We want a camera mount that films a team match by itself. Our customers are amateur clubs and coaches with nobody free to hold a camera. It stands at the touchline on a 4 to 5 m mast with a 3/8-16 stud, 9 mm long. It watches the whole pitch, works out where the play is, and turns the customer's own phone or camcorder to follow it. We sell about 1,000 a year through specialist dealers. They do the repairs, so they must be able to open it and change the electronics with ordinary hand tools.

It has to carry 1.5 kg on a 1/4-20 camera screw, with the camera's centre of mass up to 35 mm above its base. Include a clamp for phones 68 to 88 mm wide, 160 mm long and up to 11 mm thick in their case. Pan at least 300 degrees in all at 120 deg/s, and tilt at least 35 degrees each way at 40 deg/s, without visible jerks when zoomed in. If power fails the camera must stay where it points, and a shove must not break anything. Changing cameras should take seconds, without tools, but nothing may come loose up there. Camcorder users need HDMI in, zoom control, a network socket and a memory card slot.

It runs for 2.5 hours on the NP-F970 camcorder pack that dealers already stock (7.4 V, 48.8 Wh, 71 x 38.4 x 60 mm, slides 8 mm on to its contacts), or from a 19 V adapter. It's used outdoors up to 35 °C. People won't leave it out in rain, but a splash shouldn't kill it. Without camera and clamp, and set level, keep it under 300 mm tall and 150 mm across. With battery and clamp it should weigh less than 2.3 kg, because someone has to raise it on that mast.

The designer's answer:

**What the camera asks of the joints**

The quick-release plate ends up 76 mm above the tilt axis. With the camera's centre of mass 35 mm higher, I size for 115 mm. I also size for 40 degrees of tilt, not 35. The camera then needs 1.5 x 9.81 x 0.115 x sin 40 = 1.09 N m. Yoke and plate bring that to an estimated 1.2 N m.

Pan carries no weight on a vertical mast, only inertia. At full tilt the camera sits 74 mm off the axis: 1.5 x 0.074² = 0.008 kg m². Reaching 120 deg/s in 0.2 s takes about 0.09 N m. A mast leaning 5 degrees adds as much again.

**Seeing the pitch while the camera is zoomed in**

Tracking through the customer's own picture would lose the play as soon as it left the frame. A separate fixed fisheye does not move. It sits low in the base with a 185 degree lens aimed 25 degrees down, and a compute module inside the base finds the play. The lens sees 92.5 degrees to each side, so a mount that faces the pitch squarely has both ends of the touchline, at 90, in view. Whether the module finds the play is to be tested at real matches.

**Camera above the head, not inside a fork**

A fork that holds the camera on its tilt axis would balance it. But a 160 mm phone needs more than 160 mm between the arms, and the limit is 150 mm overall. So the camera stands on a yoke over a dome. The yoke is 129 mm across its hubs, and the tilt drive accepts the unbalanced load.

**A frame round the battery**

The pack fills the middle of the base and reaches 5.5 mm past the pan axis, so a central column has no room. The load runs instead from the brass 3/8-16 socket through a turned foot, a bent 3 mm stirrup, two heat sinks and a 2.5 mm deck. The shells are not counted on.

I size for a push on the camera that just slips the tilt clutch at 3 N m: 3 / 0.115 = 26 N. At the foot, 299 mm lower, that is 7.8 N m. The same push from the side, where no clutch limits it, puts 108 N into each sink. On a 9.6 mm arm this bends the stirrup at its countersunk holes to about 32 MPa. The frame's own sway may double that, against some 190 MPa yield for 5052-H32.

The heat sinks are 6063 extrusions with five fins each, showing through openings in the flanks. A fan would draw in dust. The left sink has about 0.016 m² of fin, so the module's 8 W at 10 W/m²K would warm it by 50 K if nothing flowed on into the frame. Deck, foot and the other sink share the heat, but this needs a hot-day test. On a 35 °C day that bound puts the bare fins at 85 °C, hot enough to burn a hand. The module must therefore throttle before its own sensor passes 60 °C, which isn't in the model yet. Its heat flows on to the sink, so the sink then stays cooler than that. By the same bound the 25 K left on such a day carry off only 4 W of the 8, so the test must show that it still finds the play. Unless the frame is worked out to carry off the other 4 W, the sink needs more fin area or the module a lower draw.

**Pan: fifteen to one without play**

The motor is a NEMA 14 stepper of 0.12 N m, rated here at half. A single belt stage of 15:1 from a 16-tooth pulley would need 240 teeth, which is 153 mm across. Two stages fit: a belt from 16 to 48 teeth, then gears from 18 to 90. That gives 0.06 x 15 x 0.85 = 0.77 N m, and 120 deg/s needs 300 rpm.

The gear teeth are cut with 0.2 mm of play. At a 32.6 mm pitch radius that is 0.35 degrees, or 0.3 m at the far side of a pitch 50 m away. The large gear is therefore split, and three springs push one helical half along the axis until both flanks touch.

Two 6805 bearings stand above the deck, clear of the pack. Their centres are only 10 mm apart, so the 26 N push, 159 mm above them, loads each with about 415 N. Their static rating is over 2 kN.

**Tilt: holding without power**

Spur gears would need a brake or constant current. A single-start worm on a 50-tooth bronze wheel has a lead angle of 3.8 degrees and holds by friction. A motor in line with the worm does not fit: the worm's bracket ends at 201 mm, and 28 mm of motor would already pass the crown. So the motor stands beside it and drives through a 16 to 24 belt.

The total is 75:1 at 32%: 0.06 x 75 x 0.32 = 1.44 N m against 1.2 needed. At 40 deg/s the motor turns at 500 rpm.

A locked worm could break teeth when someone shoves the camera hard. The wheel is therefore clamped between two plates by disc springs, and slips at 3 N m. With greased faces at a friction of 0.10 that takes about 1,500 N. The homing vane sits on the shaft's side of the clutch, so the mount finds level again after a slip.

**Changing cameras up a ladder**

The plate has a 30 degree dovetail. A cam lever draws it forward on to a rubber cord that presses with some 80 N. Shut, the cam stands 8 degrees past dead centre, so that thrust keeps it closed. Should the plate still slip out, a loop of 1.5 mm braided nylon cord round a bar of the yoke holds it by an eye in its rim. The loop closes with a knot that is buttoned through its other end by hand. The phone clamp screws on to the same plate. Its jaw opens from about 61 to 98 mm on two sprung rods, and its slot is 13 mm deep.

**Materials and processes at a thousand a year**

Shells, dome and battery cover are moulded in PC-ABS with 1.8 mm walls and mostly 0.6 to 1 degree of draft. This volume repays moulds, and the round shells need many clips, bosses and overlaps. The yoke is PA6-GF30. Moulded solid at 8.8 mm it would sink and void, so two 4.4 mm mouldings are bonded together.

Flat metal pieces are laser-cut, which needs no tool. The pan housing and the shafts are turned, the uprights and the worm's bracket milled. The worm is case-hardened 16MnCr5, because it slides on bronze. Motors, belts, bearings, worm wheel, lens and compute module are bought.

**Leads through a turning joint**

Only the tilt motor and its sensor need wires in the head. Pan is limited to 340 degrees, so a slip ring is unnecessary. Both leads form a coil of nearly four turns inside the hollow spindle, and are tied at each end.

**Building and opening it**

Deck, pan joint, head and heat sinks are built as one tower and lowered on to the stirrup. Most leads are plugged in while the chassis is bare. The rear shell, front shell, dome, cheeks and yoke follow.

Service runs backwards: yoke, dome, shells. Even a board therefore means taking the yoke off first, and the pan belt and the computer's board need the head lifted too. Most of it is screws. The hub rings are prised out at a notch, and freeing the head's leads means cutting cable ties.

**Check against the brief**

- Payload of 1.5 kg: to be tested. By calculation 1.44 N m rated stands against 1.2 at 40 degrees, for a camera balanced fore and aft over its screw. Below 27% efficiency in the drive that margin is gone.
- Pan: met, 340 degrees against 300 asked, and at 120 deg/s 0.77 N m against some 0.18. Tilt: 40 degrees each way is met, but 40 deg/s under the full payload is to be tested.
- Smooth when zoomed: to be tested. Pan play is sprung out. The worm's is only set at assembly, and can show near level, where the load changes sides. If it does, a spring must keep the wheel on one flank of the worm.
- Stays put without power: to be tested under vibration, since it rests on friction in the worm. Pan has no brake. It carries no weight on an upright mast, but on one leaning 5 degrees only friction and the unpowered motor's detent resist some 0.09 N m. An axis that moves needs a power-off brake.
- Shove: to be tested. The clutch protects tilt only between its stops. At a stop, the vane takes the push directly, and nothing slips under a push from the side. The strength of vane, stop pins and yoke in these cases must be worked out before release. Pan can lose steps and must then home again, as there is no encoder.
- Camera change: to be timed, and quick only if each camera keeps its own plate. Otherwise the camera screw has to be turned by its ring. A second plate with its own screw therefore goes in the box. Staying secure is to be tested, because there is no second catch and the nylon round the lever's post may creep, which is to be worked out for the cord's 80 N. A camera that falls 5 m can badly hurt someone, so the nylon loop ties the plate to the yoke. From the plate's eye a cord goes on to the camera's strap eye, or to a tab in the phone's case. The box holds a cord for each plate, and the tab. Loop and cords need a drop test, also when worn, because the eye's edge can chafe them. The loop adds a knot to button at each change. The phone clamp has no cord of its own: if its screw came undone, only its grip on the phone would hold it. This stays open until the clamp gets an eye and a cord.
- Phones: met, 61 to 98 mm wide and up to 13 mm thick. The slot's ends are open, so 160 mm of length fits. Tablets do not fit.
- Sockets: to be tested with real plugs, as the program leaves the connectors out. HDMI, zoom jack, card slot and RJ45 all have their places in the base, so a camcorder's cables need slack for the full pan.
- Run time: 48.8 Wh / 16 W = 3.05 h. At an estimated peak draw of 19.5 W it is just 2.5 h, so this is to be tested.
- Size: met, about 265 mm to the tip of the camera screw, 129 mm wide and 126 mm deep.
- Mass: the budget is 1.785 kg. The pieces add up to an estimated 2.0 kg, which is over budget but under 2.3 kg. To be weighed.
- 35 °C and splashes: to be tested. The dome overlaps the base's lip and its halves lap at the crown. The base's two shells only butt, so a foam strip backs each joint from the fins up into the lip. Underneath, where the joint faces down, it has none. A soft flap covers the network and 19 V openings, and a slit lets either half lift by itself. A plug holds its half open, so all this is to be sprayed with plugs in and out.
- Mast stud, camera screw and battery: met. The 9 mm stud has 11 mm of depth, the 1/4-20 screw stands 4.4 mm out of the pad, and the bay takes the 71 x 38.4 x 60 mm pack with its 8 mm slide. The 19 V inlet is to be tested with the other sockets.
- Dealer repair: to be tested, and slow for the boards. The two main boards stand 62 mm apart with their screw heads facing inward, and the pan motor leaves only some 13 mm before the upper front ones. Each board must therefore come out on its heat sink. One deck screw of the left sink lies under the big pulley, so there the head and that pulley come off first.

The second plate, the cords and the phone's tab lie loose in the box, so the model leaves them out.

design.py (build123d, millimetres) builds the pieces and their assembly, and ends with product, the parts list, where each made piece names the folder of its shop programs. Its other words: bodies: what moves as one, the first standing still; joins: how the copies of a body hold; joints: a tree, each at 0 in the pose drawn; holds_by: the pair that keeps a setting, or hand, or load; stops: copies that meet at the end of a range; couples: gears, screws, belts and cables; springs: their two ends; cables: drawn only; order: each copy with the way it comes from, and how far; show: about six seconds of the product at work; stands: false if it is held, hung or bolted down; mounted: what a wall, door or bench holds; yearly: how many are made in a year; spec: the ratings, loads, sizes and flows of such a product; drives: what moves each axis; tools: tool points with their payload. Part 1 of 5:

FILE: design.py
"""A pan-tilt robot that aims a phone or camcorder at the play that its fixed fisheye sees."""
import math
from functools import cache, partial

from build123d import *


# Heights count from the foot. The fisheye looks along -y, the tilt axis lies along x.
# ---- axes
SEAM_Z = 134
TILT_Z = 184
TILT_POSE = 14
PAN_TRAVEL, TILT_TRAVEL = 170, 40  # each way
STAND_H = 26

# ---- capsule
BODY_R, WALL, SEAM_GAP = 61, 1.8, 1
BASE_TOP, DOME_BOTTOM = SEAM_Z - SEAM_GAP / 2, SEAM_Z + SEAM_GAP / 2
BASE_FLANK, BASE_TAPER, BASE_ARCS = 96, 1, [(33, 55), (60, 76)]  # arcs: radius, slope at its end
DOME_FLANK, DOME_TAPER, DOME_ARCS = 50, 0.6, [(41, 50), (50, 77), (90, 90)]
SOLE_R, SOLE_Z, FLOOR_Z = 25, 0.3, 2.8
LIP_R, LIP_WALL, LIP_TOP, LIP_ROOT = 58.5, 1.6, 137, 0.8
DRAFT, LEAST_DRAFT = 1, 0.6
SHUT_OFF = 3.5  # edges lean so much where the halves of a mould pass each other
GAP = 0.15  # round panels and covers
GATE_W, GATE_H, GATE_L, GATE_SUNK = 3, 1.2, 3, 0.6  # a pad behind their edge takes the gate, whose scar stays short of the seam

# ---- front panel and fisheye
PANEL_W, PANEL_TOP, PANEL_PROUD = 56, 122.5, 0.3
PANEL_CHIN_Z, PANEL_CHIN = 29, 24.5  # middle and depth of the round lower end
CHIN_Y, SILL_Y, SILL_R = -32, -31, 24  # underneath, the panel and the opening for it end in blunt edges
STRIP_W, STRIP_TOP, STRIP_BOTTOM, STRIP_T = 17, 109, 53.5, 0.5
STRIP_END_R, STRIP_HORN, STRIP_BEVEL = 26, 1.5, 1  # its lower end follows the bezel; the recess is bevelled round its top
STRIP_Y, STRIP_FLOOR = -58.85, 1.4  # floor of its recess, at the strip's lower end, and the wall behind it
LAMP_X, LAMP_Z, LAMP_W, LAMP_H = 4, 68.5, 4, 11
LENS_DIP, LENS_Y, LENS_Z = 25, -54.3, 27.6  # middle of the bezel's face
BEZEL_R, BEZEL_CONE, BEZEL_BORE_R, BEZEL_T = 24.3, 27, 17.8, 2
BEZEL_RING_RS, BEZEL_RING_DEPTH = (19.5, 20.5, 21.5, 22.5), 0.25
LENS_R, LENS_PROUD, GLASS_R, GLASS_RISE = 16.5, 2, 14.8, 4

# ---- fin openings and heat sinks
VENT_W, VENT_BOTTOM, VENT_TOP, FRAME_WALL = 42, 10, 123, 1.4
VENT_SILL_X, VENT_SILL_R = 40.6, 21  # underneath, the opening ends in a blunt edge
SINK_X, SINK_BASE, SINK_W = 40, 2.4, 44.8
SINK_RIB_X, SINK_RIB_W = 34.5, 5.8
FIN_T, FIN_PITCH, FIN_CORNER, FIN_SWEEP, FIN_SWEEP_Z = 1.6, 7, 4, 32, 38
FINS = [(58.4, 11.5, 115), (58, 14.5, 111), (56.7, 25, 102.5)]  # tip, bottom and top, from the middle outward

# ---- rear of the base
BAY_W, BAY_BOTTOM, BAY_TOP = 51, 50, 131
PORT_FIELD_TOP, PORT_FIELD_BOTTOM, FIELD_DEPTH = 47, 16, 0.5
BUTTON_X, BUTTON_ZS, BUTTON_W, BUTTON_H = -34.3, (86.5, 67), 11.5, 13.5
GAUGE_X, GAUGE_ZS, GAUGE_D = -35, (55, 50, 45, 40), 2  # four charge lamps
FLAP_Y, FLAP_W, FLAP_BOTTOM, FLAP_TOP = 32.7, 15, 44, 119
FLAP_SEAT, FLAP_LEDGE, FLAP_MOUTH_TOP, FLAP_TRAVEL = 0.7, 1, 112.5, 10
TETHER_AT, TETHER_D, TETHER_END = (FLAP_Y, 115.5), 2, -37.9
SOCKET_FLAP_PROUD, SOCKET_FLAP_BOTTOM, SOCKET_FLAP_SLIT = 0.7, 20, (2.2, 2.8, 43)  # the slit's sides and its top
SOCKET_TAILS = [(-21, 45, 52.9), (2.5, 45, 57.2), (21, 45, 52.9)]  # x, z and the y where each barb begins
SEAM_STRIP_W, SEAM_STRIP_T = 8, 1

# ---- cheeks and yoke; the yoke's heights count from the tilt axis
CHEEK_X, CHEEK_T, CHEEK_W = 50.5, 1.5, 66
CHEEK_ARCH, CHEEK_SAG = 26.5, 17.3  # height of its upper and lower end
SCOOP_Z, SCOOP_R = 165, 22
CHEEK_SCREW_Y = 24.5
YOKE_X, YOKE_T, YOKE_W, YOKE_SLOT = 54.5, 8.8, 54, 20
YOKE_UNDER, YOKE_CORNER, YOKE_EDGE, YOKE_LEAN = 61, 24.5, 3, 0.8
YOKE_SEAM_Z = YOKE_UNDER + YOKE_T / 2
YOKE_PEGS, YOKE_PEG_D, YOKE_PEG_H = [(26, 18.5), (-26, 18.5), (26, -18.5), (-26, -18.5)], 3, 2
PEG_FIT, PEG_ROOM = 0.1, 0.7  # the first peg locates, the second lies in a slot, and the others are free and key the glue
SEAT_R, SEAT_UNDER, SEAT_Z = 31, 60, 71
HUB_BOSS_R, HUB_BOSS_X = 17, 64.2
RING_R, RING_W, RING_X, CAP_X, CAP_FLOOR_X = 15.7, 1.8, 64.5, 63.6, 61.6
PLATE_R, PLATE_T, PAD_R, PAD_TOP = 34.2, 4.3, 28.5, 76.2

# ---- phone holder and phone
HOLDER_W, HOLDER_FRONT, HOLDER_BACK, HOLDER_TOP = 51, -12.5, 7, 80.7
POST_X, POST_Y, POST_D, POST_TOP, ROD_D = 17.3, 0.5, 8, 141.5, 2.5
PHONE_L, PHONE_H, PHONE_T, PHONE_X, PHONE_Y = 159, 78.5, 8, 1.5, 4.7
JAW_Z, JAW_T = HOLDER_TOP + PHONE_H, 6
JAW_W, JAW_FRONT, JAW_NOSE, JAW_CORNER = 39, -1.8, 3, 6  # a little longer than the rods' spacing
JAW_SLOT, JAW_LIP = 13, 2  # between posts and lips goes a phone in its case
SHELF_LIP_Y = POST_Y + POST_D / 2 + JAW_SLOT
JAW_BACK = SHELF_LIP_Y + 1.5
JAW_TRAVEL = 20  # it grips phones from 61 to 98 wide; the 180 of an 11 inch tablet would need a second stage in the posts
TUBE_FOOT_D, TUBE_BORE, TUBE_NECK, TUBE_LIP = 7.5, 6, 5.3, 2
ROD_BOTTOM, ROD_HEAD_D, ROD_HEAD_H, ROD_SLOT_W, ROD_SLOT_H, ROD_THREAD = 94.7, 5.8, 1.8, 1, 0.8, 4

# ---- quick release but for its outline
WEDGE_W, WEDGE_Y, WEDGE_Z, WEDGE_SLOPE = 37.4, 13.9, 65.3, 30
POCKET_Z, POCKET_LIP, POCKET_BACK, POCKET_PLAY = 65, 15.2, 19.6, 0.45
CORD_D, CORD_L, CORD_SQUEEZE = 4, 30, 0.7  # rubber under the front lip: it presses with some 80 N, and takes up 0.4 either way
PAD_T, SCREW_WELL_D, SCREW_WELL_Z = 1.5, 22, 70.5
INDEX_SCREW_Y = -20  # for the camcorder's second screw
PIVOT_Y, PIVOT_D, PIVOT_HEAD_D, PIVOT_HEAD_H = 27, 5, 8, 2
LEVER_FLOOR, LEVER_Z, LEVER_TOP, LEVER_L, LEVER_TURN = 63.7, 64.5, 70.7, 31, 105
CAM_THROW, CAM_OVER, CAM_NOSE_Z = 4.2, 8, 69  # shut, the cam stands so many degrees past dead centre, and the plate's thrust holds its pin on the stop
CAM_AT = (-CAM_THROW * math.sin(math.radians(CAM_OVER)), -CAM_THROW * math.cos(math.radians(CAM_OVER)))
CAM_R = PIVOT_Y + CAM_AT[1] - WEDGE_Y - (SEAT_Z - CAM_NOSE_Z) * math.tan(math.radians(WEDGE_SLOPE))
LEVER_PIN_D, LEVER_PIN_R, LEVER_PIN_ANGLE, LEVER_PIN_PLAY = 3, 6.8, 270 - CAM_OVER, 0.15

# ---- chassis
FOOT_BOSS_R, FOOT_R, FOOT_FLANGE_R, FOOT_FLANGE_Z, FOOT_TOP = 15, 23.8, 31.5, 6, 9
SOCKET_D, SOCKET_FLANGE_D, SOCKET_TOP = 14, 16, 11
TRIPOD_THREAD, TRIPOD_PITCH = 9.525, 1.5875  # 3/8-16 UNC
CAMERA_THREAD, CAMERA_PITCH = 6.35, 1.27  # 1/4-20 UNC
DECK_T = 2.5
STIRRUP_T, STIRRUP_W, STIRRUP_TOP, STIRRUP_TAIL = 3, 32, 24, 32
SOLE_SCREWS = [(x, y) for y in (-15.5, 15.5) for x in (13, -13)]
FOOT_SCREWS = [(x, y) for y in (10.5, -10.5) for x in (26.5, -26.5)]  # close to the stirrup's bends
SINK_SCREWS = [(12.5, 19.5), (-12.5, 19.5)]  # (y, z)
DECK_TOP = BASE_TOP - 2
DECK_Z = DECK_TOP - DECK_T
SINK_RIB_Y = (SINK_W - SINK_RIB_W) / 2
DECK_SCREWS = [(x * (SINK_X + SINK_RIB_X) / 2, y * SINK_RIB_Y) for x in (1, -1) for y in (1, -1)]
LEDGE_TAB_X, LEDGE_TAB_Y, LEDGE_SEAT_Y, FLOOR_SEAT_Y = 46.5, 9, 17, 21
LEDGE_SCREWS, LEDGE_HOLE = [(x, y) for y in (-13.5, 13.5) for x in (50.2, -50.2)], 3.1
PANEL_EARS = [(28.5, 117.5, -46), (33.5, 32, -41)]  # x, z and the y of each pair's seat
EAR_T = 1.6
PILOT = 1.8  # for the 2.2 screws in plastic
EAR_REACH, LAMP_REACH = 5.4, 5.8  # these holes run on into the wall, and end 0.5 past the screws' tips

# ---- boards
BOARD_T, THIN_BOARD_T = 1.6, 1.2
MAIN_BOARD_Z, CARRIER_BOARD, POWER_BOARD = 80, (-22.5, 42, -38, 41), (-31, 42, -38, 41)  # forward and up from the middle of their four screws
MAIN_SCREWS = [(u * SINK_RIB_Y, v * 32) for u in (1, -1) for v in (1, -1)]
CARRIER_GAP, POWER_GAP = 3, 0.5  # over the ribs of the heat sink
MODULE_PAD, MODULE_PAD_GAP = (27, 41, 1.5), 1.2  # squeezed between heat spreader and sink
MODULE_W, MODULE_L, MODULE_H = 30, 46, SINK_X - SINK_BASE - SINK_RIB_X + CARRIER_GAP - MODULE_PAD_GAP
CAMERA_BOARD_W, CAMERA_SCREW, HOLDER_SCREW = 28, 11, 10
SENSOR_DEPTH, CAMERA_GAP, CAMERA_SHEET = 36, 2.5, 2  # behind the bezel's face
CAMERA_FOOT_SCREWS = [(11, 9), (-11, 9)]
PORT_POSTS, PORT_POST_H, PORT_BOARD = [(12, 26), (-12, 26)], 15, (-19.5, 19.5, 8, 52)
LAN_X, LAN_Y, DC_X, DC_Y = -9, 55, 12, 53.4  # the sockets' mouths
REAR_BOARD_Y, REAR_BOARD, REAR_SCREWS = 27, (-45, -24, 37, 120), [(-29.5, 115), (-29.5, 42.5)]
HDMI_Z, JACK_Z, CARD_Z, REAR_FLAT_Z = 54, 76.7, 102, 84
SWITCH_H, SWITCH_TRAVEL = 9.5, 0.25
LAMP_BOARD_Y, LAMP_SCREW = -51, 11

# ---- battery bay. NP-F970 camcorder pack
PACK_W, PACK_H, PACK_L, PACK_Y, PACK_Z, PACK_SLIDE = 38.4, 60, 71, -5.5, 47.5, 8
CRADLE_X, CRADLE_WALL, CRADLE_ROUND, CRADLE_MOUTH, RIM_Y = 19.6, 1.5, 0.75, 43.3, 45.5
CRADLE_SCREWS = [(x, z) for z in (103, 54.5) for x in (29.5, -29.5)]
LUG_ZS, LUG_L, LUG_X, LUG_Y = (66, 104), 6, 17.6, (-3.6, -2)
RAIL_XS, CRADLE_FLOOR, CENTRING_ZS = (16.9, 18.4), PACK_Z - 0.8, (77, 114)  # between the rails lie ribbon, thermistor and the pins' collars
CONTACTS, CONTACT_D, CONTACT_SHANK_D, CONTACT_COLLAR_D, CONTACT_END, CONTACT_CUP = [(13.5, 0), (-13.5, 0)], 2.8, 4, 6, 4.2, (1.2, 2.5)
CONTACT_HOLE, CONTACT_CLIP = CONTACT_SHANK_D + 0.4, (3.2, 7, 0.6)  # each pin floats 0.2 every way and finds its socket; DIN 6799: groove, outside, thickness
RIBBON_W, RIBBON_T, RIBBON_TAB, RIBBON_BAR = 12, 0.2, 30, 9.5
THERMISTOR, THERMISTOR_AT = (5, 12, 1.2), (9.5, 10)
LATCH_Z, LATCH_T, LATCH_Y, LATCH_PIVOT, LATCH_PIN_D, LATCH_TURN = PACK_Z + PACK_L + 0.5, 5, 34, (24.4, 8), 2, 4
LATCH_ARM_XS, LATCH_SPRING_X, LATCH_SPRING_Y, LATCH_CATCH = (21.5, 26.5), (24.5, 34), 39.5, 1.6
LATCH_PIN_L, LATCH_PIN_Z, LATCH_HOLE = 12, 116.7, LATCH_PIN_D + 0.2  # a solid dowel, free in the latch; it stands on a rib of the cradle, and the deck keeps it in

# ---- drives. NEMA 14 steppers, GT2 belts
MOTOR_W, MOTOR_L, MOTOR_PITCH, MOTOR_PILOT, MOTOR_SHAFT_D, MOTOR_SHAFT_L = 35, 28, 26, 22, 5, 22
BELT_PITCH, BELT_W, BELT_LAND, BELT_BACK = 2, 6, 0.254, 0.376
SMALL_TEETH, SMALL_L, SMALL_BELT_AT = 16, 15, 10.5
MODULE, BACKLASH = 0.7, 0.1
SEAT_GRIP, DOWEL_GRIP = 0.02, 0.03  # a bored seat is so much under its bearing, and a reamed hole under its dowel

# pan: belt 16 to 48, then gears 18 to 90
PAN_BEARING, PAN_BEARING_ZS = (25, 37, 7, 28.8), (131.5, 141.5)  # 6805
HOUSING_R, HOUSING_LOBE_R, HOUSING_LOBE_T, HOUSING_SCREW_R = 20.5, 27.5, 3, 24
SPINDLE_BORE, SPINDLE_END, SPINDLE_HEAD_D, SPINDLE_SCREW_R = 21, 127.8, 36, 14.5
PAN_CLIP_Z, PAN_CLIP_T = 129.3, 1.2
PAN_MOTOR_AT, PAN_BELT_Z, PAN_BELT_TEETH = (0, -35.5), 138.6, 62
MAT_T, MAT_GAP, MAT_SPACER_D = 2.5, 2, 6  # the screws clamp on spacers, and squeeze the mat by a fifth
BIG_TEETH, BIG_Z, BIG_W = 48, 135.3, 7.7
PINION_TEETH, GEAR_TEETH, GEAR_HELIX = 18, 90, 15
PINION_Z, PINION_TOP, PINION_HUB_D, PINION_FLATS, AXLE_D = 149.6, 157.6, 10, 8.5, 5
GEAR_MID, GEAR_W, SPRUNG_GEAR_W, GEAR_SPLIT = 153.8, 3.5, 3, 0.8
GEAR_LEAD = 0.3  # each half's helix is set so far toward the other, which takes up the cut backlash; the split is left for wear and tolerance
GEAR_POST_R, GEAR_POST_D, GEAR_POST_L, GEAR_SPRING_D, GEAR_SPRING_POCKET = 25, 5, 8, 5, 1.6
RETAINER_Z, RETAINER_T = 146.8, 1
PLATFORM_Z, PLATFORM_T = 160, 3
PLATFORM_TOP = PLATFORM_Z + PLATFORM_T
FLAG_R, FLAG_ANGLE, FLAG_W, FLAG_T, FLAG_BOTTOM, FLAG_SCREW_RS = 48, 135, 5, 2, 143.7, (32, 39)
STOP_R, STOP_D, STOP_PAD_D, STOP_PAD_Z, STOP_TOP = 47.6, 5, 8, 143.5, 150
SENSOR_PITCH, SENSOR_POST_H, GROMMET_HOLE, LEAD_SLOT = 15, 7, 6, 3.2

# the two leads of the head: tied to a tab of the platform, coiled in the cup of a guide that stands still in the spindle, and tied to its tongue
MOTOR_LEAD_D, SENSOR_LEAD_D = 2, 1.6
HARNESS_AT, HARNESS_W, PLUG_HOLE_AT, PLUG_HOLE = (-5.5, 0), MOTOR_LEAD_D + SENSOR_LEAD_D, (3.8, 0), 11
COIL_R, COIL_TOP, COIL_BOTTOM, COIL_TURNS = 6.7, 150, 135.5, 3.75  # over the pan's range its radius runs from 6 to 7.7
GUIDE_Z, GUIDE_T, GUIDE_BACK, GUIDE_SCREWS = 124, 3, -6.2, [(22.5, -19.5), (-22.5, -19.5)]
CUP_R, CUP_WALL, CUP_TOP, FORMER_R = SPINDLE_BORE / 2 - 0.5, 1.4, 152, 4.6
TIE_W, TIE_T, TIE_HEAD, TIE_BITE = 2.5, 1, (3.6, 5, 4.7), 0.15  # drawn tight, it sinks so far into the leads' jackets
TIE_NECK, TIE_EARS, TAB_TIE_Y, TAB_EARS = 4, 6, 30.5, (32, 34)
TONGUE_T, TONGUE_TIE_Z, TONGUE_EARS = 1.5, 121.5, (118.8, 120)
TONGUE_Y = GUIDE_BACK - TIE_T - TONGUE_T  # the leads lie on this face, away from the pack

# tilt: belt 16 to 24, then a worm on 50 teeth, and a slip clutch between wheel and shaft
TILT_BEARING, WORM_BEARING, WORM_FLANGE_D = (8, 22, 7, 12.5), (5, 13, 4, 7.3), 15  # 608, F695
UPRIGHT_X, UPRIGHT_T, UPRIGHT_SCREW_Y = 38.3, 8, 9
SHAFT_D, SHAFT_END, SHAFT_FLATS, SHAFT_COLLAR_D, SHAFT_COLLAR_W = 10, 52, 6, 14, 3
HUB_STEM_D, HUB_D, HUB_X, HUB_FACE_X, HUB_SCREW_R = 12, 26, 51.5, 55.5, 9.5
WORM_MODULE, WHEEL_TEETH, WHEEL_X, WHEEL_W, WHEEL_WEB, WHEEL_RECESS_D = 0.8, 50, 19.5, 6, 3, 33
WORM_D, WORM_L, WORM_THREAD, WORM_SCREW_Z, WORM_FLAT = 12, 23, (-5.5, 7.5), -8.3, 0.5
WHEEL_R = WORM_MODULE * WHEEL_TEETH / 2
WORM_Y, WORM_LEAD = -WHEEL_R - WORM_D / 2, math.pi * WORM_MODULE
CLUTCH_D, CLUTCH_T, CLUTCH_BORE, CLUTCH_PITCH, CLUTCH_FLATS = 26, 2, 12, 1, 10.5  # M12 x 1
CLUTCH_XS = (WHEEL_X - WHEEL_WEB / 2 - CLUTCH_T, WHEEL_X + WHEEL_WEB / 2)
# The clutch's faces get the worm's grease, and then the nut is set until the wheel slips at 3 N m: 1900 to 1000 N for a friction of 0.08 to 0.15, and a stack of 4.5 to 5
DISC_SPRING, DISC_SPRINGS, DISC_STACK = (23, 12.2, 1.25), 3, 4.8  # 5.55 when free
CLUTCH_NUT_T, CLUTCH_SPACER_D, CLUTCH_SPACER_L, CLUTCH_THREAD = 6, 18, 5, (3, 12.3)
VANE_T, VANE_R, VANE_HUB_D, VANE_ANGLE = 2, 18, 24, 46
SHAFT_COLLAR_X = CLUTCH_XS[1] + CLUTCH_T + CLUTCH_SPACER_L + VANE_T
VANE_X = SHAFT_COLLAR_X - VANE_T / 2  # it lies on the shaft's collar, whatever the clutch's setting
STOP_PIN_R, STOP_PIN_D, STOP_PIN_L, STOP_SLEEVE_D, STOP_SLEEVE_L, TILT_OVERRUN = 17.5, 4, 18, 7, 6, 3
WORM_PULLEY_TEETH, TILT_BELT_TEETH, TILT_BELT_Z, TILT_MOTOR_Z, MOTOR_PLATE_T = 24, 59, 206.3, 194, 2
BRACKET_YS, BRACKET_TOP, BRACKET_PIVOT_X, BRACKET_CLAMP_X, BRACKET_FOOT_T = (WORM_Y - 12, WORM_Y + 8), 201, 6, 31.6, 4.5
MOTOR_PLATE_SCREWS = [(4.2, WORM_Y - 4.5), (4.2, WORM_Y + 4.5)]

# ======================================================================== features
TOP, SIDE, FRONT = Plane.XY, Plane.YZ, Plane.XZ  # sketches in (x, y), (y, z) and (x, z)
CUT, COMMON = Mode.SUBTRACT, Mode.INTERSECT
UP = (Align.CENTER, Align.CENTER, Align.MIN)
FAR = 150


def sin(degrees):
    return math.sin(math.radians(degrees))


def cos(degrees):
    return math.cos(math.radians(degrees))


def tan(degrees):
    return math.tan(math.radians(degrees))


def polar(r, angle):
    return r * cos(angle), r * sin(angle)


def pad(sketch, plane, start, end, mode=Mode.ADD, draft=0):
    """Extrudes a sketch from start to end, given in z on TOP, in x on SIDE and in y on FRONT. With draft it narrows on the way."""
    if plane is FRONT:
        start, end = -start, -end
    way = plane.z_dir * math.copysign(1, end - start)
    faces = [f if f.normal_at().dot(way) > 0 else -f for f in (plane.offset(start) * sketch).faces()]
    return extrude(faces, amount=abs(end - start), dir=way, taper=draft, mode=mode)


def tapered(grown, grow, start, end, mode=Mode.ADD, draft=DRAFT):
    """As pad on FRONT, for a sketch with curves that is given as a function of its offset."""
    return loft([FRONT.offset(-start) * grown(grow), FRONT.offset(-end) * grown(grow - abs(end - start) * tan(draft))], mode=mode)


def discs(d, *spots):
    with BuildSketch() as s:
        with Locations(*(spots or [(0, 0)])):
            Circle(d / 2)
    return s.sketch


def rect(u0, u1, v0, v1, corner=0):
    with BuildSketch() as s:
        with Locations(((u0 + u1) / 2, (v0 + v1) / 2)):
            Rectangle(abs(u1 - u0), abs(v1 - v0))
        if corner:
            fillet(s.vertices(), corner)
    return s.sketch


def oblong(u, width, v0, v1):
    """Upright, with round ends at v0 and v1."""
    with BuildSketch() as s:
        with Locations((u, (v0 + v1) / 2)):
            SlotOverall(v1 - v0, width, rotation=90)
    return s.sketch


def outline(*corners):
    """A polygon through (u, v), or (u, v, radius) for a round corner."""
    points = [c[:2] for c in corners]
    if sum(a[0] * b[1] - a[1] * b[0] for a, b in zip(points, points[1:] + points[:1])) < 0:
        points.reverse()
    with BuildSketch() as s:
        Polygon(*points, align=None)
        for u, v, radius in (c for c in corners if len(c) > 2):
            fillet(s.vertices().sort_by_distance((u, v, 0))[0], radius)
    return s.sketch


def turned(*corners, mode=Mode.ADD):
    """Revolves an outline of (radius, z) about z."""
    return revolve(FRONT * outline(*corners), Axis.Z, mode=mode)


def block(x0, x1, y0, y1, z0, z1, mode=Mode.ADD):
    return pad(rect(x0, x1, y0, y1), TOP, z0, z1, mode)


def posts(plane, spots, d, start, end, mode=Mode.ADD, draft=0):
    """Round bosses or holes, d across at their start."""
    way = plane.z_dir * math.copysign(1, end - start) * (-1 if plane is FRONT else 1)
    depth = abs(end - start)
    for u, v in spots:
        with Locations(Plane(plane.from_local_coords((u, v, -start if plane is FRONT else start)), z_dir=way)):
            if draft:
                Cone(d / 2, d / 2 - depth * tan(draft), depth, align=UP, mode=mode)
            else:
                Cylinder(d / 2, depth, align=UP, mode=mode)


def countersinks(plane, spots, size, start, end):
    """Holes for countersunk screws whose heads lie flush with the face at start."""
    bore, head = CLEAR[size], 2.24 * size + 0.1
    posts(plane, spots, bore, start, end, CUT)
    posts(plane, spots, head, start, start + math.copysign((head - bore) / 2, end - start), CUT, draft=45)


def both(spots):
    """Each spot and its mirror image."""
    return [(side * u, v) for u, v in spots for side in (1, -1)]


CLEAR = {2: 2.4, 2.5: 2.9, 3: 3.4, 4: 4.5}


# ======================================================================== the skin
def flank(z, way, length, taper, arcs, inset):
    """Corners of the capsule's outline from the seam to one end: a line, then tangent arcs as (middle, end)."""
    normal = lambda a: Vector(cos(a), way * sin(a))
    start = Vector(BODY_R - inset / cos(taper), z)
    at = Vector(BODY_R - length * sin(taper), z + way * length * cos(taper)) - normal(taper) * inset
    corners, slope = [start, at], taper
    for radius, to in arcs:
        centre = at - normal(slope) * (radius - inset)
        at = centre + normal(to) * (radius - inset)
        corners += [centre + normal((slope + to) / 2) * (radius - inset), at]
        slope = to
    return corners


def meridian(corners, closing):
    with BuildSketch() as s:
        with BuildLine():
            Polyline((0, corners[0].Y), *corners[:2])
            for k in range(1, len(corners) - 1, 2):
                ThreePointArc(*corners[k:k + 3])
            Polyline(corners[-1], *closing, (0, corners[0].Y))
        make_face()
    return s.sketch


@cache
def base_body(inset=0):
    """The base as one solid; with an inset, what lies so far under its skin."""
    corners = flank(BASE_TOP, -1, BASE_FLANK, BASE_TAPER, BASE_ARCS, inset)
    floor = SOLE_Z + inset * (FLOOR_Z - SOLE_Z) / WALL
    with BuildPart() as p:
        revolve(FRONT * meridian(corners, [(SOLE_R - inset / 2, floor), (0, floor)]), Axis.Z)
    return p.part


@cache
def dome_section(inset=0):
    corners = flank(DOME_BOTTOM, 1, DOME_FLANK, DOME_TAPER, DOME_ARCS, inset)
    return meridian(corners, [(0, corners[-1].Y)])


@cache
def scoop(depth=0):
    """The flat and the hollow under it that clear the yoke, as an outline in (x, z), so deep under the cheek's face."""
    x, r = CHEEK_X - depth, SCOOP_R + depth
    with BuildSketch() as s:
        add(outline((x, SCOOP_Z - r, r), (FAR, SCOOP_Z - r), (FAR, 2 * FAR), (x, 2 * FAR)))
    return s.sketch


@cache
def dome_body(inset=0, depth=0, draft=0):
    """The dome as one solid, or what lies under its skin; the flats of the front half may lean in."""
    with BuildPart() as p:
        revolve(FRONT * dome_section(inset), Axis.Z)
        for side, hollow in ((1, scoop(depth)), (-1, scoop(depth).mirror(SIDE))):
            extrude((FRONT * hollow).faces(), amount=FAR / 2, both=True, dir=(-side * tan(draft), -1, tan(draft) * -1), mode=CUT)
    return p.part


LENS = Plane((0, LENS_Y, LENS_Z), x_dir=(1, 0, 0), z_dir=(0, -cos(LENS_DIP), -sin(LENS_DIP)))
YOKE = Pos(0, 0, TILT_Z) * Rot(TILT_POSE, 0, 0)


def panel_outline(grow=0):
    r = PANEL_W / 2
    with BuildSketch() as s:
        add(rect(-r - grow, r + grow, PANEL_CHIN_Z, PANEL_TOP - r))
        add(discs(PANEL_W + 2 * grow, (0, PANEL_TOP - r)))
        with Locations((0, PANEL_CHIN_Z)):
            Ellipse(r + grow, PANEL_CHIN + grow)
    return s.sketch


def cheek_outline(grow=0):
    r = CHEEK_W / 2 + grow
    with BuildSketch() as s:
        with BuildLine():
            EllipticalCenterArc((0, TILT_Z), r, CHEEK_ARCH + grow, start_angle=0, arc_size=180)
            Line((-r, TILT_Z), (-r, SCOOP_Z))
            EllipticalCenterArc((0, SCOOP_Z), r, CHEEK_SAG + grow, start_angle=180, arc_size=180)
            Line((r, SCOOP_Z), (r, TILT_Z))
        make_face()
    return s.sketch


def vent_outline(grow=0):
    return oblong(0, VENT_W + 2 * grow, VENT_BOTTOM - grow, VENT_TOP + grow)


def lens_opening(radius):
    """A circle on the bezel's face, seen from the front."""
    with BuildSketch() as s:
        with Locations((0, LENS_Z)):
            Ellipse(radius, radius * cos(LENS_DIP))
    return s.sketch


@cache
def bezel(inset=0):
    """The cone round the fisheye."""
    r, depth = BEZEL_R - inset * tan((90 - BEZEL_CONE) / 2), 12
    with BuildPart() as p:
        with Locations(LENS.offset(-depth)):
            Cone(r + (depth - inset) * tan(BEZEL_CONE), r, depth - inset, align=UP)
    return p.part


def fin_outline(tip, bottom, top):
    """In (x, z): its lower end follows the round of the base."""
    centre = tip - FIN_SWEEP
    end = centre + math.sqrt(FIN_SWEEP**2 - (FIN_SWEEP_Z - bottom) ** 2)
    with BuildSketch() as s:
        with BuildLine():
            Polyline((end, bottom), (SINK_X, bottom), (SINK_X, top), (tip - FIN_CORNER, top))
            RadiusArc((tip - FIN_CORNER, top), (tip, top - FIN_CORNER), FIN_CORNER)
            Line((tip, top - FIN_CORNER), (tip, FIN_SWEEP_Z))
            RadiusArc((tip, FIN_SWEEP_Z), (end, bottom), FIN_SWEEP)
        make_face()
    return s.sketch


def arch_corners(grow):
    """Foot and shoulder of the yoke's right leg in (x, z), so far out from its inner face."""
    x, z = YOKE_X + grow / cos(YOKE_LEAN), YOKE_UNDER + grow
    return (x + YOKE_W * tan(YOKE_LEAN), -YOKE_W), (x - z * tan(YOKE_LEAN), z)


def arch(grow):
    foot, (x, z) = arch_corners(grow)
    return outline((-foot[0], foot[1]), foot, (x, z, YOKE_CORNER + grow), (-x, z, YOKE_CORNER + grow))


@cache
def yoke_body():
    """Two bars that loop round each hub and meet in the round seat."""
    start = Plane((YOKE_X, 0, 0), x_dir=(cos(YOKE_LEAN), 0, sin(YOKE_LEAN)), z_dir=(-sin(YOKE_LEAN), 0, cos(YOKE_LEAN)))
    section = start * outline((0, YOKE_SLOT / 2), (YOKE_T, YOKE_SLOT / 2 + YOKE_T * tan(DRAFT), YOKE_EDGE / 2), (YOKE_T, YOKE_W / 2, YOKE_EDGE), (0, YOKE_W / 2, YOKE_EDGE))
    x, z = arch_corners(0)[1]
    with BuildPart() as boss:
        posts(SIDE, [(0, 0)], 2 * HUB_BOSS_R + 0.4, YOKE_X - 1, HUB_BOSS_X, draft=DRAFT)
        pad(arch(0), FRONT, -FAR, FAR, CUT)
    with BuildPart() as p:
        with BuildLine(FRONT) as path:
            FilletPolyline((YOKE_X, 0), (x, z), (-x, z), (-YOKE_X, 0), radius=YOKE_CORNER)
        sweep(section, path.line)
        mirror(about=FRONT)
        loop = revolve(section, Axis(start.origin, -start.x_dir), 180, mode=Mode.PRIVATE)
        add([loop, loop.mirror(SIDE)])
        turned((0, SEAT_UNDER), (SEAT_R - 0.1, SEAT_UNDER, 4), (SEAT_R, YOKE_SEAM_Z), (SEAT_R - 0.1, SEAT_Z), (0, SEAT_Z))
        add([boss.part, boss.part.mirror(SIDE)])
    return p.part


# ======================================================================== places that follow from the sizes
def pulley_r(teeth):
    return teeth * BELT_PITCH / (2 * math.pi)


def belt_span(teeth, first, second):
    """The distance between two pulleys for a belt of so many teeth."""
    r1, r2, span = pulley_r(first), pulley_r(second), teeth * BELT_PITCH / 2
    for _ in range(40):
        a = math.asin((r1 - r2) / span)
        span = (teeth * BELT_PITCH - r1 * (math.pi + 2 * a) - r2 * (math.pi - 2 * a)) / (2 * math.cos(a))
    return span


def pitch_r(teeth, helix):
    return MODULE * teeth / cos(helix) / 2


PAN_SPAN = belt_span(PAN_BELT_TEETH, BIG_TEETH, SMALL_TEETH)
PAN_CENTRES = pitch_r(PINION_TEETH + GEAR_TEETH, GEAR_HELIX)
PINION_ANGLE = 270 - math.degrees(math.acos((PAN_MOTOR_AT[1] ** 2 + PAN_CENTRES**2 - PAN_SPAN**2) / (-2 * PAN_MOTOR_AT[1] * PAN_CENTRES)))
PINION_AT = polar(PAN_CENTRES, PINION_ANGLE)
PINION_TURN = PINION_ANGLE + 180 + (PINION_ANGLE * GEAR_TEETH / 360 % 1 + 0.5) * 360 / PINION_TEETH
PAN_BELT_ANGLE = math.degrees(math.atan2(PAN_MOTOR_AT[1] - PINION_AT[1], PAN_MOTOR_AT[0] - PINION_AT[0]))
TILT_SPAN = belt_span(TILT_BELT_TEETH, WORM_PULLEY_TEETH, SMALL_TEETH)
WORM_AT, TILT_MOTOR_AT = (WHEEL_X, WORM_Y), (WHEEL_X - TILT_SPAN, WORM_Y)
MOTOR_HOLES = [(u * MOTOR_PITCH / 2, v * MOTOR_PITCH / 2) for u in (1, -1) for v in (1, -1)]
PAN_MOTOR_SCREWS = [(PAN_MOTOR_AT[0] + u, PAN_MOTOR_AT[1] + v) for u, v in MOTOR_HOLES if u > 0 or v < 0]  # the three that a driver reaches beside the big pulley
TILT_MOTOR_SCREWS = [(TILT_MOTOR_AT[0] + u, TILT_MOTOR_AT[1] + v) for u, v in MOTOR_HOLES]
HOUSING_ANGLES = (90, 210, 330)
HOUSING_SCREWS = [polar(HOUSING_SCREW_R, a) for a in HOUSING_ANGLES]
SPINDLE_SCREWS = [polar(SPINDLE_SCREW_R, a) for a in (70, 135, 225, 290)]  # a driver reaches each beside the clutch
GEAR_POSTS = [polar(GEAR_POST_R, a) for a in (30, 150, 270)]
GEAR_SPRINGS = [polar(GEAR_POST_R, a) for a in (90, 210, 330)]
FLAG_SCREWS = [polar(r, FLAG_ANGLE) for r in FLAG_SCREW_RS]
PAN_SENSOR_AT, STOP_AT = polar(FLAG_R, FLAG_ANGLE), polar(STOP_R, FLAG_ANGLE + 180)
PAN_SENSOR_POSTS = [tuple(Vector(PAN_SENSOR_AT) + Vector(polar(s * SENSOR_PITCH / 2, FLAG_ANGLE + 90)))[:2] for s in (1, -1)]
TILT_SENSOR_SCREWS = [(VANE_X, s * SENSOR_PITCH / 2) for s in (1, -1)]
UPRIGHT_SCREWS = both([(UPRIGHT_X + UPRIGHT_T / 2, s * UPRIGHT_SCREW_Y) for s in (1, -1)])
STOP_PIN_ANGLE = TILT_TRAVEL + TILT_OVERRUN + math.degrees(math.asin(STOP_SLEEVE_D / 2 / STOP_PIN_R))
STOP_PINS = [polar(STOP_PIN_R, 270 + a) for a in (VANE_ANGLE + STOP_PIN_ANGLE, -STOP_PIN_ANGLE)]
HUB_SCREWS = [polar(HUB_SCREW_R, a) for a in (90, 210, 330)]
CAMERA_SCREWS = both([(CAMERA_SCREW, CAMERA_SCREW), (CAMERA_SCREW, -CAMERA_SCREW)])
LAMP_SCREWS = [(LAMP_X + s * LAMP_SCREW, LAMP_Z) for s in (1, -1)]
HOLDER_POSTS = both([(POST_X, POST_Y)])
STIRRUP_FLOOR = FOOT_TOP + STIRRUP_T
PORT_BOARD_Z = STIRRUP_FLOOR + PORT_POST_H
CAMERA_BOARD = LENS.offset(-SENSOR_DEPTH - THIN_BOARD_T)
CAMERA_SEAT = CAMERA_BOARD.offset(-CAMERA_GAP)
CARRIER = Plane((-SINK_RIB_X + CARRIER_GAP + BOARD_T, 0, MAIN_BOARD_Z), x_dir=(0, -1, 0), z_dir=(-1, 0, 0))
POWER = Plane((SINK_RIB_X - POWER_GAP, 0, MAIN_BOARD_Z), x_dir=(0, -1, 0), z_dir=(-1, 0, 0))
REAR = Plane((0, REAR_BOARD_Y, 0), x_dir=(-1, 0, 0), z_dir=(0, 1, 0))
LAMP = Plane((LAMP_X, LAMP_BOARD_Y + THIN_BOARD_T, LAMP_Z), x_dir=(1, 0, 0), z_dir=(0, -1, 0))
PORT = TOP.offset(PORT_BOARD_Z)
STRIP = Plane((0, STRIP_Y, STRIP_BOTTOM), x_dir=(1, 0, 0), z_dir=(0, -cos(BASE_TAPER), -sin(BASE_TAPER)))


# ======================================================================== shells and covers of the base
def base_half(side):
    """What both shells have: wall, lip, fin openings, and tabs and holes for the screws into deck and foot."""
    lip, rise = LIP_R - LIP_WALL, side * tan(LEAST_DRAFT)
    with BuildPart() as tabs:
        near, far = side * LEDGE_TAB_Y, side * BODY_R
        pad(outline((near, BASE_TOP), *[(y, DECK_TOP - (y - side * LEDGE_SEAT_Y) * rise) for y in (near, far)], (far, BASE_TOP)), SIDE, -FAR, FAR)
        posts(TOP, [(0, 0)], 2 * BODY_R - WALL, 0, FAR, COMMON)
        pad(rect(-LEDGE_TAB_X, LEDGE_TAB_X, 0, FAR), FRONT, 0, far, CUT, draft=LEAST_DRAFT)
    with BuildPart() as floor:  # its draft
        pad(outline((0, FLOOR_Z - side * FLOOR_SEAT_Y * rise), (side * FLOOR_SEAT_Y, FLOOR_Z), (0, FLOOR_Z)), SIDE, -FAR, FAR)
        posts(TOP, [(0, 0)], 2 * SOLE_R - WALL, 0, FAR, COMMON)
    with BuildPart() as p:
        add(base_body())
        add(base_body(WALL), mode=CUT)
        turned((BODY_R - 1, BASE_TOP - 3.6), (BODY_R - 1, BASE_TOP), (LIP_R, BASE_TOP, LIP_ROOT), (LIP_R - 0.1, LIP_TOP), (lip + 0.1, LIP_TOP), (lip, BASE_TOP - 0.5))
        add(tabs.part)
        turned((BODY_R - 0.7, BASE_TOP), (BODY_R + 1, BASE_TOP - 1.7), (BODY_R + 1, BASE_TOP), mode=CUT)  # edge of the seam
        split(bisect_by=FRONT, keep=Keep.TOP if side < 0 else Keep.BOTTOM)
        for r, z in ((lip, BASE_TOP), (BODY_R - WALL - 0.7, DECK_TOP)):  # over and under the tabs, where they meet the wall
            fillet([p.edges().sort_by_distance((x * r * cos(20), side * r * sin(20), z))[0] for x in (1, -1)], LIP_ROOT)
        fillet(p.edges().sort_by_distance((0, side * (BODY_R - WALL), DECK_TOP - 1))[0], LIP_ROOT)  # where the wall turns in toward the lip
        add(floor.part, mode=CUT)
        posts(TOP, both([(VENT_SILL_X + VENT_SILL_R, 0)]), 2 * VENT_SILL_R, 0, VENT_BOTTOM + VENT_W / 2, CUT)
        for x in (1, -1):
            pad(vent_outline(FRAME_WALL + GAP), SIDE, x * (SINK_RIB_X - 4), x * FAR, CUT)
        posts(TOP, [(0, 0)], 2 * (FOOT_BOSS_R + GAP), 0, FOOT_TOP, CUT)
        countersinks(TOP, [s for s in SOLE_SCREWS if s[1] * side > 0], 3, SOLE_Z, FLOOR_Z)
        posts(TOP, [s for s in LEDGE_SCREWS if s[1] * side > 0], LEDGE_HOLE, DECK_Z, BASE_TOP, CUT)
    return p.part


def pilots(spots, seat, reach):
    """Cored holes along y for the screws in plastic."""
    posts(FRONT, spots, PILOT + 0.1, seat, seat + math.copysign(reach, seat), CUT, draft=0.5)


def screw_bosses(spots, seat, reach):
    """Bosses along y that stand on the inside of the base's wall and end at the seat."""
    with BuildPart() as p:
        posts(FRONT, spots, 4.6, seat, math.copysign(BODY_R, seat), draft=-0.7)
        add(base_body(WALL / 2), mode=COMMON)
        pilots(spots, seat, reach)
    return p.part


def gate_pad(side, edge, way):
    """On the inside of the front panel or the battery cover, below or above an edge."""
    end = edge + way * GATE_SUNK
    with BuildPart() as p:
        pad(rect(-GATE_W / 2, GATE_W / 2, end, end + way * GATE_L), FRONT, side * SOLE_R, side * BODY_R)
        add(base_body(WALL / 2), mode=COMMON)
        add(base_body(WALL + GATE_H), mode=CUT)
    return p.part


def make_front_shell():
    with BuildPart() as p:
        add(base_half(-1))
        pad(panel_outline(GAP), FRONT, -SOLE_R, -FAR, CUT)
        posts(TOP, [(0, SILL_Y - SILL_R)], 2 * SILL_R, 0, PANEL_CHIN_Z, CUT)
        for x, z, seat in PANEL_EARS:
            add(screw_bosses(both([(x, z)]), seat, EAR_REACH))
            pilots(both([(x, z)]), seat, EAR_REACH)
    return p.part


def button_outline(z, grow=0):
    with BuildSketch() as s:
        with Locations((BUTTON_X, z)):
            Ellipse(BUTTON_H / 2 + grow, BUTTON_W / 2 + grow, rotation=90)
    return s.sketch


def flap_outline(grow=0):
    return oblong(FLAP_Y, FLAP_W + 2 * grow, FLAP_BOTTOM - grow, FLAP_TOP + grow)


def flap_mouth(grow=0):
    """The opening inside the flap's seat."""
    return oblong(FLAP_Y, FLAP_W + 2 * (grow - FLAP_LEDGE), FLAP_BOTTOM + FLAP_LEDGE - grow, FLAP_MOUTH_TOP + grow)


def port_openings():
    """For the whole face of the RJ45 socket, with room for a fingernail under the plug's latch, and for the grip of a 5.5 barrel plug."""
    board = PORT_BOARD_Z + BOARD_T
    return rect(LAN_X - 8.4, LAN_X + 8.4, board - 0.2, board + 14, 0.5) + rect(LAN_X - 5, LAN_X + 5, board - 4.5, board + 2, 1.5) + discs(13, (DC_X, board + 6.5))


COLLAR_Y, BUTTON_FLOAT = 42, 0.3  # where the buttons stop, and their free play, which keeps the switches open whatever the tolerances


def make_rear_shell():
    edge = BAY_W / 2 + GAP
    with BuildPart() as field:
        pad(oblong(0, BAY_W, PORT_FIELD_BOTTOM, FAR) & rect(-FAR, FAR, 0, PORT_FIELD_TOP), FRONT, SOLE_R, FAR)
        add(base_body(FIELD_DEPTH), mode=CUT)
    with BuildPart() as inner:
        for x in (1, -1):
            pad(rect(x * (edge - 1), x * (edge + 2.2), BAY_BOTTOM, DECK_Z - 0.5), FRONT, RIM_Y, BODY_R, draft=-0.7)
            root = outline((x * (edge + 2), RIM_Y + 4), (x * (edge + 4), RIM_Y + 6), (x * (edge + 2), RIM_Y + 6))  # fills the notch between rim and wall
            extrude(TOP.offset(BAY_BOTTOM + 1) * root, amount=DECK_Z - BAY_BOTTOM - 2.5, dir=(0, tan(BASE_TAPER), 1))
        for z in BUTTON_ZS:
            tapered(partial(button_outline, z), 1.5, COLLAR_Y, BODY_R, draft=-DRAFT)
        block(BUTTON_X - 4, -FAR, 0, FAR, 0, FAR, CUT)
        add(base_body(WALL / 2), mode=COMMON)
    with BuildPart() as eave:  # over the pocket behind the battery cover's notch
        pad(rect(-NOTCH_POCKET_W / 2 - 2, NOTCH_POCKET_W / 2 + 2, BAY_TOP, BASE_TOP - 0.5), FRONT, RIM_Y, BODY_R)
        posts(TOP, [(0, 0)], 2 * (LIP_R - LIP_WALL), 0, FAR, CUT)
        add(base_body(WALL / 2), mode=COMMON)
    with BuildPart() as gussets:  # they brace the board's bosses against the push and pull of the plugs
        for x, z in REAR_SCREWS:
            pad(rect(x, -FAR, z - 0.5, z + 0.5), FRONT, REAR_BOARD_Y, BODY_R, draft=-0.5)
        pad(outline((x, REAR_BOARD_Y + BOARD_T), (x, BODY_R), (x + REAR_BOARD_Y + BOARD_T - BODY_R, BODY_R)), TOP, 0, FAR, COMMON)
        posts(FRONT, REAR_SCREWS, 3.4, REAR_BOARD_Y, BODY_R, CUT)
        add(base_body(WALL / 2), mode=COMMON)
    with BuildPart() as seat:
        pad(flap_outline(), SIDE, BUTTON_X - 5.5, -FAR)
        add(base_body(FLAP_SEAT), mode=CUT)
    with BuildPart() as p:
        add(base_half(1))
        add([inner.part, eave.part])
        add(screw_bosses(CRADLE_SCREWS, CRADLE_MOUTH, 6))
        add(screw_bosses(REAR_SCREWS, REAR_BOARD_Y + BOARD_T, 18))
        add(gussets.part)
        add([field.part, seat.part], mode=CUT)
        pad(rect(-edge, edge, BAY_BOTTOM - GAP, BAY_TOP + GAP), FRONT, BODY_R, RIM_Y - 1, CUT, draft=-LEAST_DRAFT)
        pad(port_openings(), FRONT, RIM_Y, FAR, CUT)
        posts(FRONT, [(x, z) for x, z, _ in SOCKET_TAILS], TETHER_D + 0.3, RIM_Y, FAR, CUT)
        pad(flap_mouth() + discs(TETHER_D + 0.3, TETHER_AT), SIDE, BUTTON_X - 5.5, -FAR, CUT)
        for z in BUTTON_ZS:
            tapered(partial(button_outline, z), 0.4, COLLAR_Y - 2, BODY_R, CUT)
        posts(FRONT, [(GAUGE_X, z) for z in GAUGE_ZS], GAUGE_D, COLLAR_Y, FAR, CUT)
    return p.part


def strip_outline(grow=0):
    length = STRIP_TOP - STRIP_BOTTOM
    return oblong(0, STRIP_W + 2 * grow, -STRIP_W, length + grow) - discs(2 * (STRIP_END_R - grow), (0, -STRIP_END_R))


def lamp_outline(grow=0):
    """On the strip."""
    middle = LAMP_Z - STRIP_BOTTOM
    return oblong(LAMP_X, LAMP_W + 2 * grow, middle - LAMP_H / 2 - grow, middle + LAMP_H / 2 + grow)


def ear_outline(x, z):
    """From a screw of the front panel toward the panel's middle."""
    with BuildSketch() as s:
        with BuildLine():
            line = Line((x, z), (0, min(z, PANEL_TOP - PANEL_W / 2)))
        SlotArc(line, 7)
    return s.sketch


def panel_sides(grow):
    return oblong(0, PANEL_W + 2 * grow, -FAR, PANEL_TOP + grow)

def ear(x, z, seat):
    """A leg from the panel's edge, and a foot that lies on a boss of the shell."""
    with BuildPart() as p:
        pad(ear_outline(x, z), FRONT, seat, -BODY_R, draft=-SHUT_OFF)
        pad(panel_sides(0.15), FRONT, seat, -BODY_R, COMMON, draft=LEAST_DRAFT)
        pad(ear_outline(x, z), FRONT, seat + EAR_T, seat)
        pad(panel_sides(-1.5), FRONT, seat + EAR_T, -BODY_R, CUT, draft=LEAST_DRAFT)
        add(base_body(WALL - 0.3), mode=COMMON)
        posts(FRONT, [(x, z)], CLEAR[2], seat + 2, seat - 1, CUT)
    return p.part


def chin_relief(grow=0):
    """In (y, z): it blunts the chin's inner edge."""
    y = CHIN_Y - grow
    return outline((0, 0), (y, 0), (y, 5), (y - 10.5, 13), (y, 25), (0, 25))


def make_front_panel():
    with BuildPart() as hollow:  # behind the bezel, clear of the strip's recess
        add(bezel(BEZEL_T))
        pad(rect(-STRIP_W / 2 - 1.2, STRIP_W / 2 + 1.2, STRIP_BOTTOM - STRIP_HORN - 1.2, FAR), FRONT, STRIP_Y + 1.1, -FAR, CUT)
    with BuildPart() as p:
        add(base_body(-PANEL_PROUD))
        add(bezel())
        add(base_body(WALL), mode=CUT)
        pad(strip_outline(1), STRIP, -STRIP_FLOOR, 0)  # backs the strip's recess
        add(hollow.part, mode=CUT)
        pad(discs(2 * BEZEL_R - 2), LENS, -BEZEL_T, 0)  # the bezel's face is flat on both sides
        extrude(LENS * discs(2 * BEZEL_R - 2), amount=5, dir=(0, -1, 0), mode=CUT)
        pad(panel_outline(), FRONT, -SOLE_R, -FAR, COMMON)
        pad(chin_relief(), SIDE, -FAR, FAR, CUT)
        add([ear(side * x, z, seat) for x, z, seat in PANEL_EARS for side in (1, -1)])
        add([screw_bosses(LAMP_SCREWS, LAMP_BOARD_Y, LAMP_REACH), gate_pad(-1, PANEL_TOP, -1)])
        pilots(LAMP_SCREWS, LAMP_BOARD_Y, LAMP_REACH)
        extrude(STRIP * strip_outline(0.1), amount=5, dir=(0, -1, 0), mode=CUT)
        with Locations(STRIP.offset(STRIP_T + 0.1)), Locations((0, STRIP_TOP - STRIP_BOTTOM - STRIP_W / 2)):
            Cone(STRIP_W / 2, STRIP_W / 2 + 2 * STRIP_BEVEL, STRIP_BEVEL, align=UP, mode=CUT)
        extrude(STRIP * lamp_outline(0.05), amount=5, dir=(0, 1, 0), mode=CUT)
        pad(lens_opening(BEZEL_BORE_R), FRONT, -SOLE_R, -FAR, CUT)
        for r in BEZEL_RING_RS:
            groove = outline((r, -BEZEL_RING_DEPTH), (r + 1.4 * BEZEL_RING_DEPTH, 0.1), (r - 1.4 * BEZEL_RING_DEPTH, 0.1))
            revolve(LENS.location * (FRONT * groove), Axis(LENS.origin, LENS.z_dir), mode=CUT)
        with BuildSketch(LENS.offset(-0.6)):  # four seats for the lens cap
            with PolarLocations(BEZEL_BORE_R + 2, 4, start_angle=45):
                Circle(3.8)
        extrude(amount=3, dir=(0, -1, 0), mode=CUT)
    return p.part


def make_strip():
    with BuildPart() as p:
        pad(strip_outline() - lamp_outline(0.05), TOP, 0, STRIP_T)
    return p.part


LIGHT_PIPE_T = 3


def make_light_pipe():
    with BuildPart() as p:
        pad(lamp_outline(), TOP, 0, LIGHT_PIPE_T)
    return p.part


def make_fin_frame():
    """Lines the opening round the fins. Four ribs lie under the shells and keep it on the heat sink; short ones back the rear board beside its buttons."""
    with BuildPart() as ribs:
        for z in (50, 95):
            pad(rect(-VENT_W / 2 - 3, VENT_W / 2 + 3, z - 0.6, z + 0.6), SIDE, SINK_X, BODY_R, draft=0.5)
        add(base_body(WALL + 0.1), mode=COMMON)
        for z in BUTTON_ZS:
            pad(rect(0.1 - REAR_BOARD_Y, REAR_BOARD_Y - 0.1, z - 0.6, z + 0.6), SIDE, SINK_X, -REAR_BOARD[0], draft=0.5)
    with BuildPart() as p:
        pad(vent_outline(FRAME_WALL + 0.1), SIDE, SINK_X, BODY_R + 1, draft=0.6)
        add(base_body(0.2), mode=COMMON)
        add(ribs.part)
        pad(vent_outline(-0.3), SIDE, SINK_X, BODY_R + 1, CUT, draft=-0.6)
    return p.part


COVER_ARM_ZS, COVER_ARM_W, COVER_BARB = (64, 110), 7, 0.7
COVER_NOTCH_W, COVER_NOTCH_H = 13, 4
NOTCH_POCKET_W, NOTCH_POCKET_Y, NOTCH_POCKET_Z, NOTCH_WALL = 15, 57.2, BAY_TOP - COVER_NOTCH_H - 1.5, 1.2


def notch_pocket(grow=0):
    """The room for the nail behind the cover's edge."""
    with BuildPart() as p:
        pad(rect(-NOTCH_POCKET_W / 2 - grow, NOTCH_POCKET_W / 2 + grow, NOTCH_POCKET_Y - grow, FAR), TOP, BAY_TOP, NOTCH_POCKET_Z - grow, draft=DRAFT)
        add(base_body(WALL - grow), mode=COMMON)
    return p.part


def make_battery_cover():
    edge = BAY_W / 2
    with BuildPart() as grip:  # a hollow leads the finger to a notch, where the nail hooks behind the cover's edge
        pad(rect(-4.5, 4.5, BAY_TOP - 15, BAY_TOP + 5, 2), FRONT, RIM_Y, FAR)
        add(base_body(0.7), mode=CUT)
        pad(rect(-COVER_NOTCH_W / 2, COVER_NOTCH_W / 2, BAY_TOP - COVER_NOTCH_H, BAY_TOP + 5, 3), FRONT, NOTCH_POCKET_Y + 0.5, FAR)
    with BuildPart() as backing:  # makes the notch blind, so that water runs back out over its edge
        half = NOTCH_POCKET_W / 2 + NOTCH_WALL
        pad(rect(-half, half, NOTCH_POCKET_Z - NOTCH_WALL, BAY_TOP), FRONT, NOTCH_POCKET_Y - NOTCH_WALL, BODY_R, draft=-LEAST_DRAFT)
        add(base_body(WALL / 2), mode=COMMON)
    with BuildPart() as arms:  # they snap behind the rim of the bay, stop on the cradle, and let go over a slope of 45 degrees
        for z in COVER_ARM_ZS:
            pad(rect(-BAY_W, BAY_W, z - COVER_ARM_W / 2, z + COVER_ARM_W / 2), FRONT, CRADLE_MOUTH, BODY_R, draft=-SHUT_OFF)
        barb = outline((edge - 1.3, BODY_R), (edge - 1, CRADLE_MOUTH), (edge, CRADLE_MOUTH), (edge + COVER_BARB, RIM_Y - 0.9), (edge + COVER_BARB, RIM_Y - 0.6), (edge + 0.13, RIM_Y - 0.03), (edge - 0.03, BODY_R))
        pad(barb + barb.mirror(SIDE), TOP, 0, FAR, COMMON)
        add(base_body(WALL / 2), mode=COMMON)
    with BuildPart() as p:
        add(base_body())
        add(base_body(WALL), mode=CUT)
        add(backing.part)
        pad(rect(-edge, edge, BAY_BOTTOM, BAY_TOP), FRONT, RIM_Y, FAR, COMMON)
        add([arms.part, gate_pad(1, BAY_BOTTOM, 1)])
        add([grip.part, notch_pocket()], mode=CUT)
    return p.part


def make_port_flap():
    """Soft: its rim lies in a seat, a bead clicks in behind the wall, and a barbed tail keeps it on the shell while it is swung aside."""
    with BuildPart() as nick:  # for a fingernail
        pad(rect(FLAP_Y - 3, FLAP_Y + 3, FLAP_BOTTOM - 1, FLAP_BOTTOM + 0.7), SIDE, -SINK_RIB_X, -FAR)
    with BuildPart() as plug:
        pad(flap_mouth(0.45), SIDE, -SINK_RIB_X, -FAR)
        add(base_body(WALL + 0.1), mode=COMMON)
        pad(flap_mouth(0.1), SIDE, -SINK_RIB_X, -FAR)
        add(base_body(3.2), mode=CUT)
        posts(SIDE, [TETHER_AT], TETHER_D, TETHER_END, -FAR)
        posts(SIDE, [TETHER_AT], TETHER_D + 1, TETHER_END, TETHER_END + 1.8, draft=25)
        add(base_body(FLAP_SEAT / 2), mode=COMMON)
    with BuildPart() as hollow:
        pad(flap_mouth(-1.2), SIDE, -SINK_RIB_X, -FAR)
        add(base_body(1.3), mode=COMMON)
    with BuildPart() as p:
        add(base_body(-0.2))
        add(base_body(FLAP_SEAT), mode=CUT)
        pad(flap_outline(-0.1), SIDE, -SINK_RIB_X, -FAR, COMMON)
        add(nick.part, mode=CUT)
        add(plug.part)
        add(hollow.part, mode=CUT)
    return p.part


def make_socket_flap():
    """Soft: it lies in the field round the network and 19 V sockets, and hangs on three barbed tails. A slit lets each half lift by itself."""
    left, right, slit_top = SOCKET_FLAP_SLIT
    board = PORT_BOARD_Z + BOARD_T
    with BuildPart() as tails:
        for x, z, y in SOCKET_TAILS:
            posts(FRONT, [(x, z)], TETHER_D, y, BODY_R)
            posts(FRONT, [(x, z)], TETHER_D + 1, y, y - 1.8, draft=25)
        add(base_body(), mode=COMMON)
    with BuildPart() as p:
        add(base_body(-SOCKET_FLAP_PROUD))
        add(base_body(FIELD_DEPTH), mode=CUT)
        pad((oblong(0, BAY_W - 0.4, PORT_FIELD_BOTTOM + 0.2, FAR) - rect(left, right, 0, slit_top)) & rect(-FAR, FAR, SOCKET_FLAP_BOTTOM, PORT_FIELD_TOP - 0.2), FRONT, SOLE_R, FAR, COMMON)
        add(tails.part)
        pad(rect(LAN_X - 8.4, LAN_X + 8.4, board - 0.2, board + 14), FRONT, 0, LAN_Y + 0.2, CUT)  # clears the corner of the RJ45 socket
    return p.part
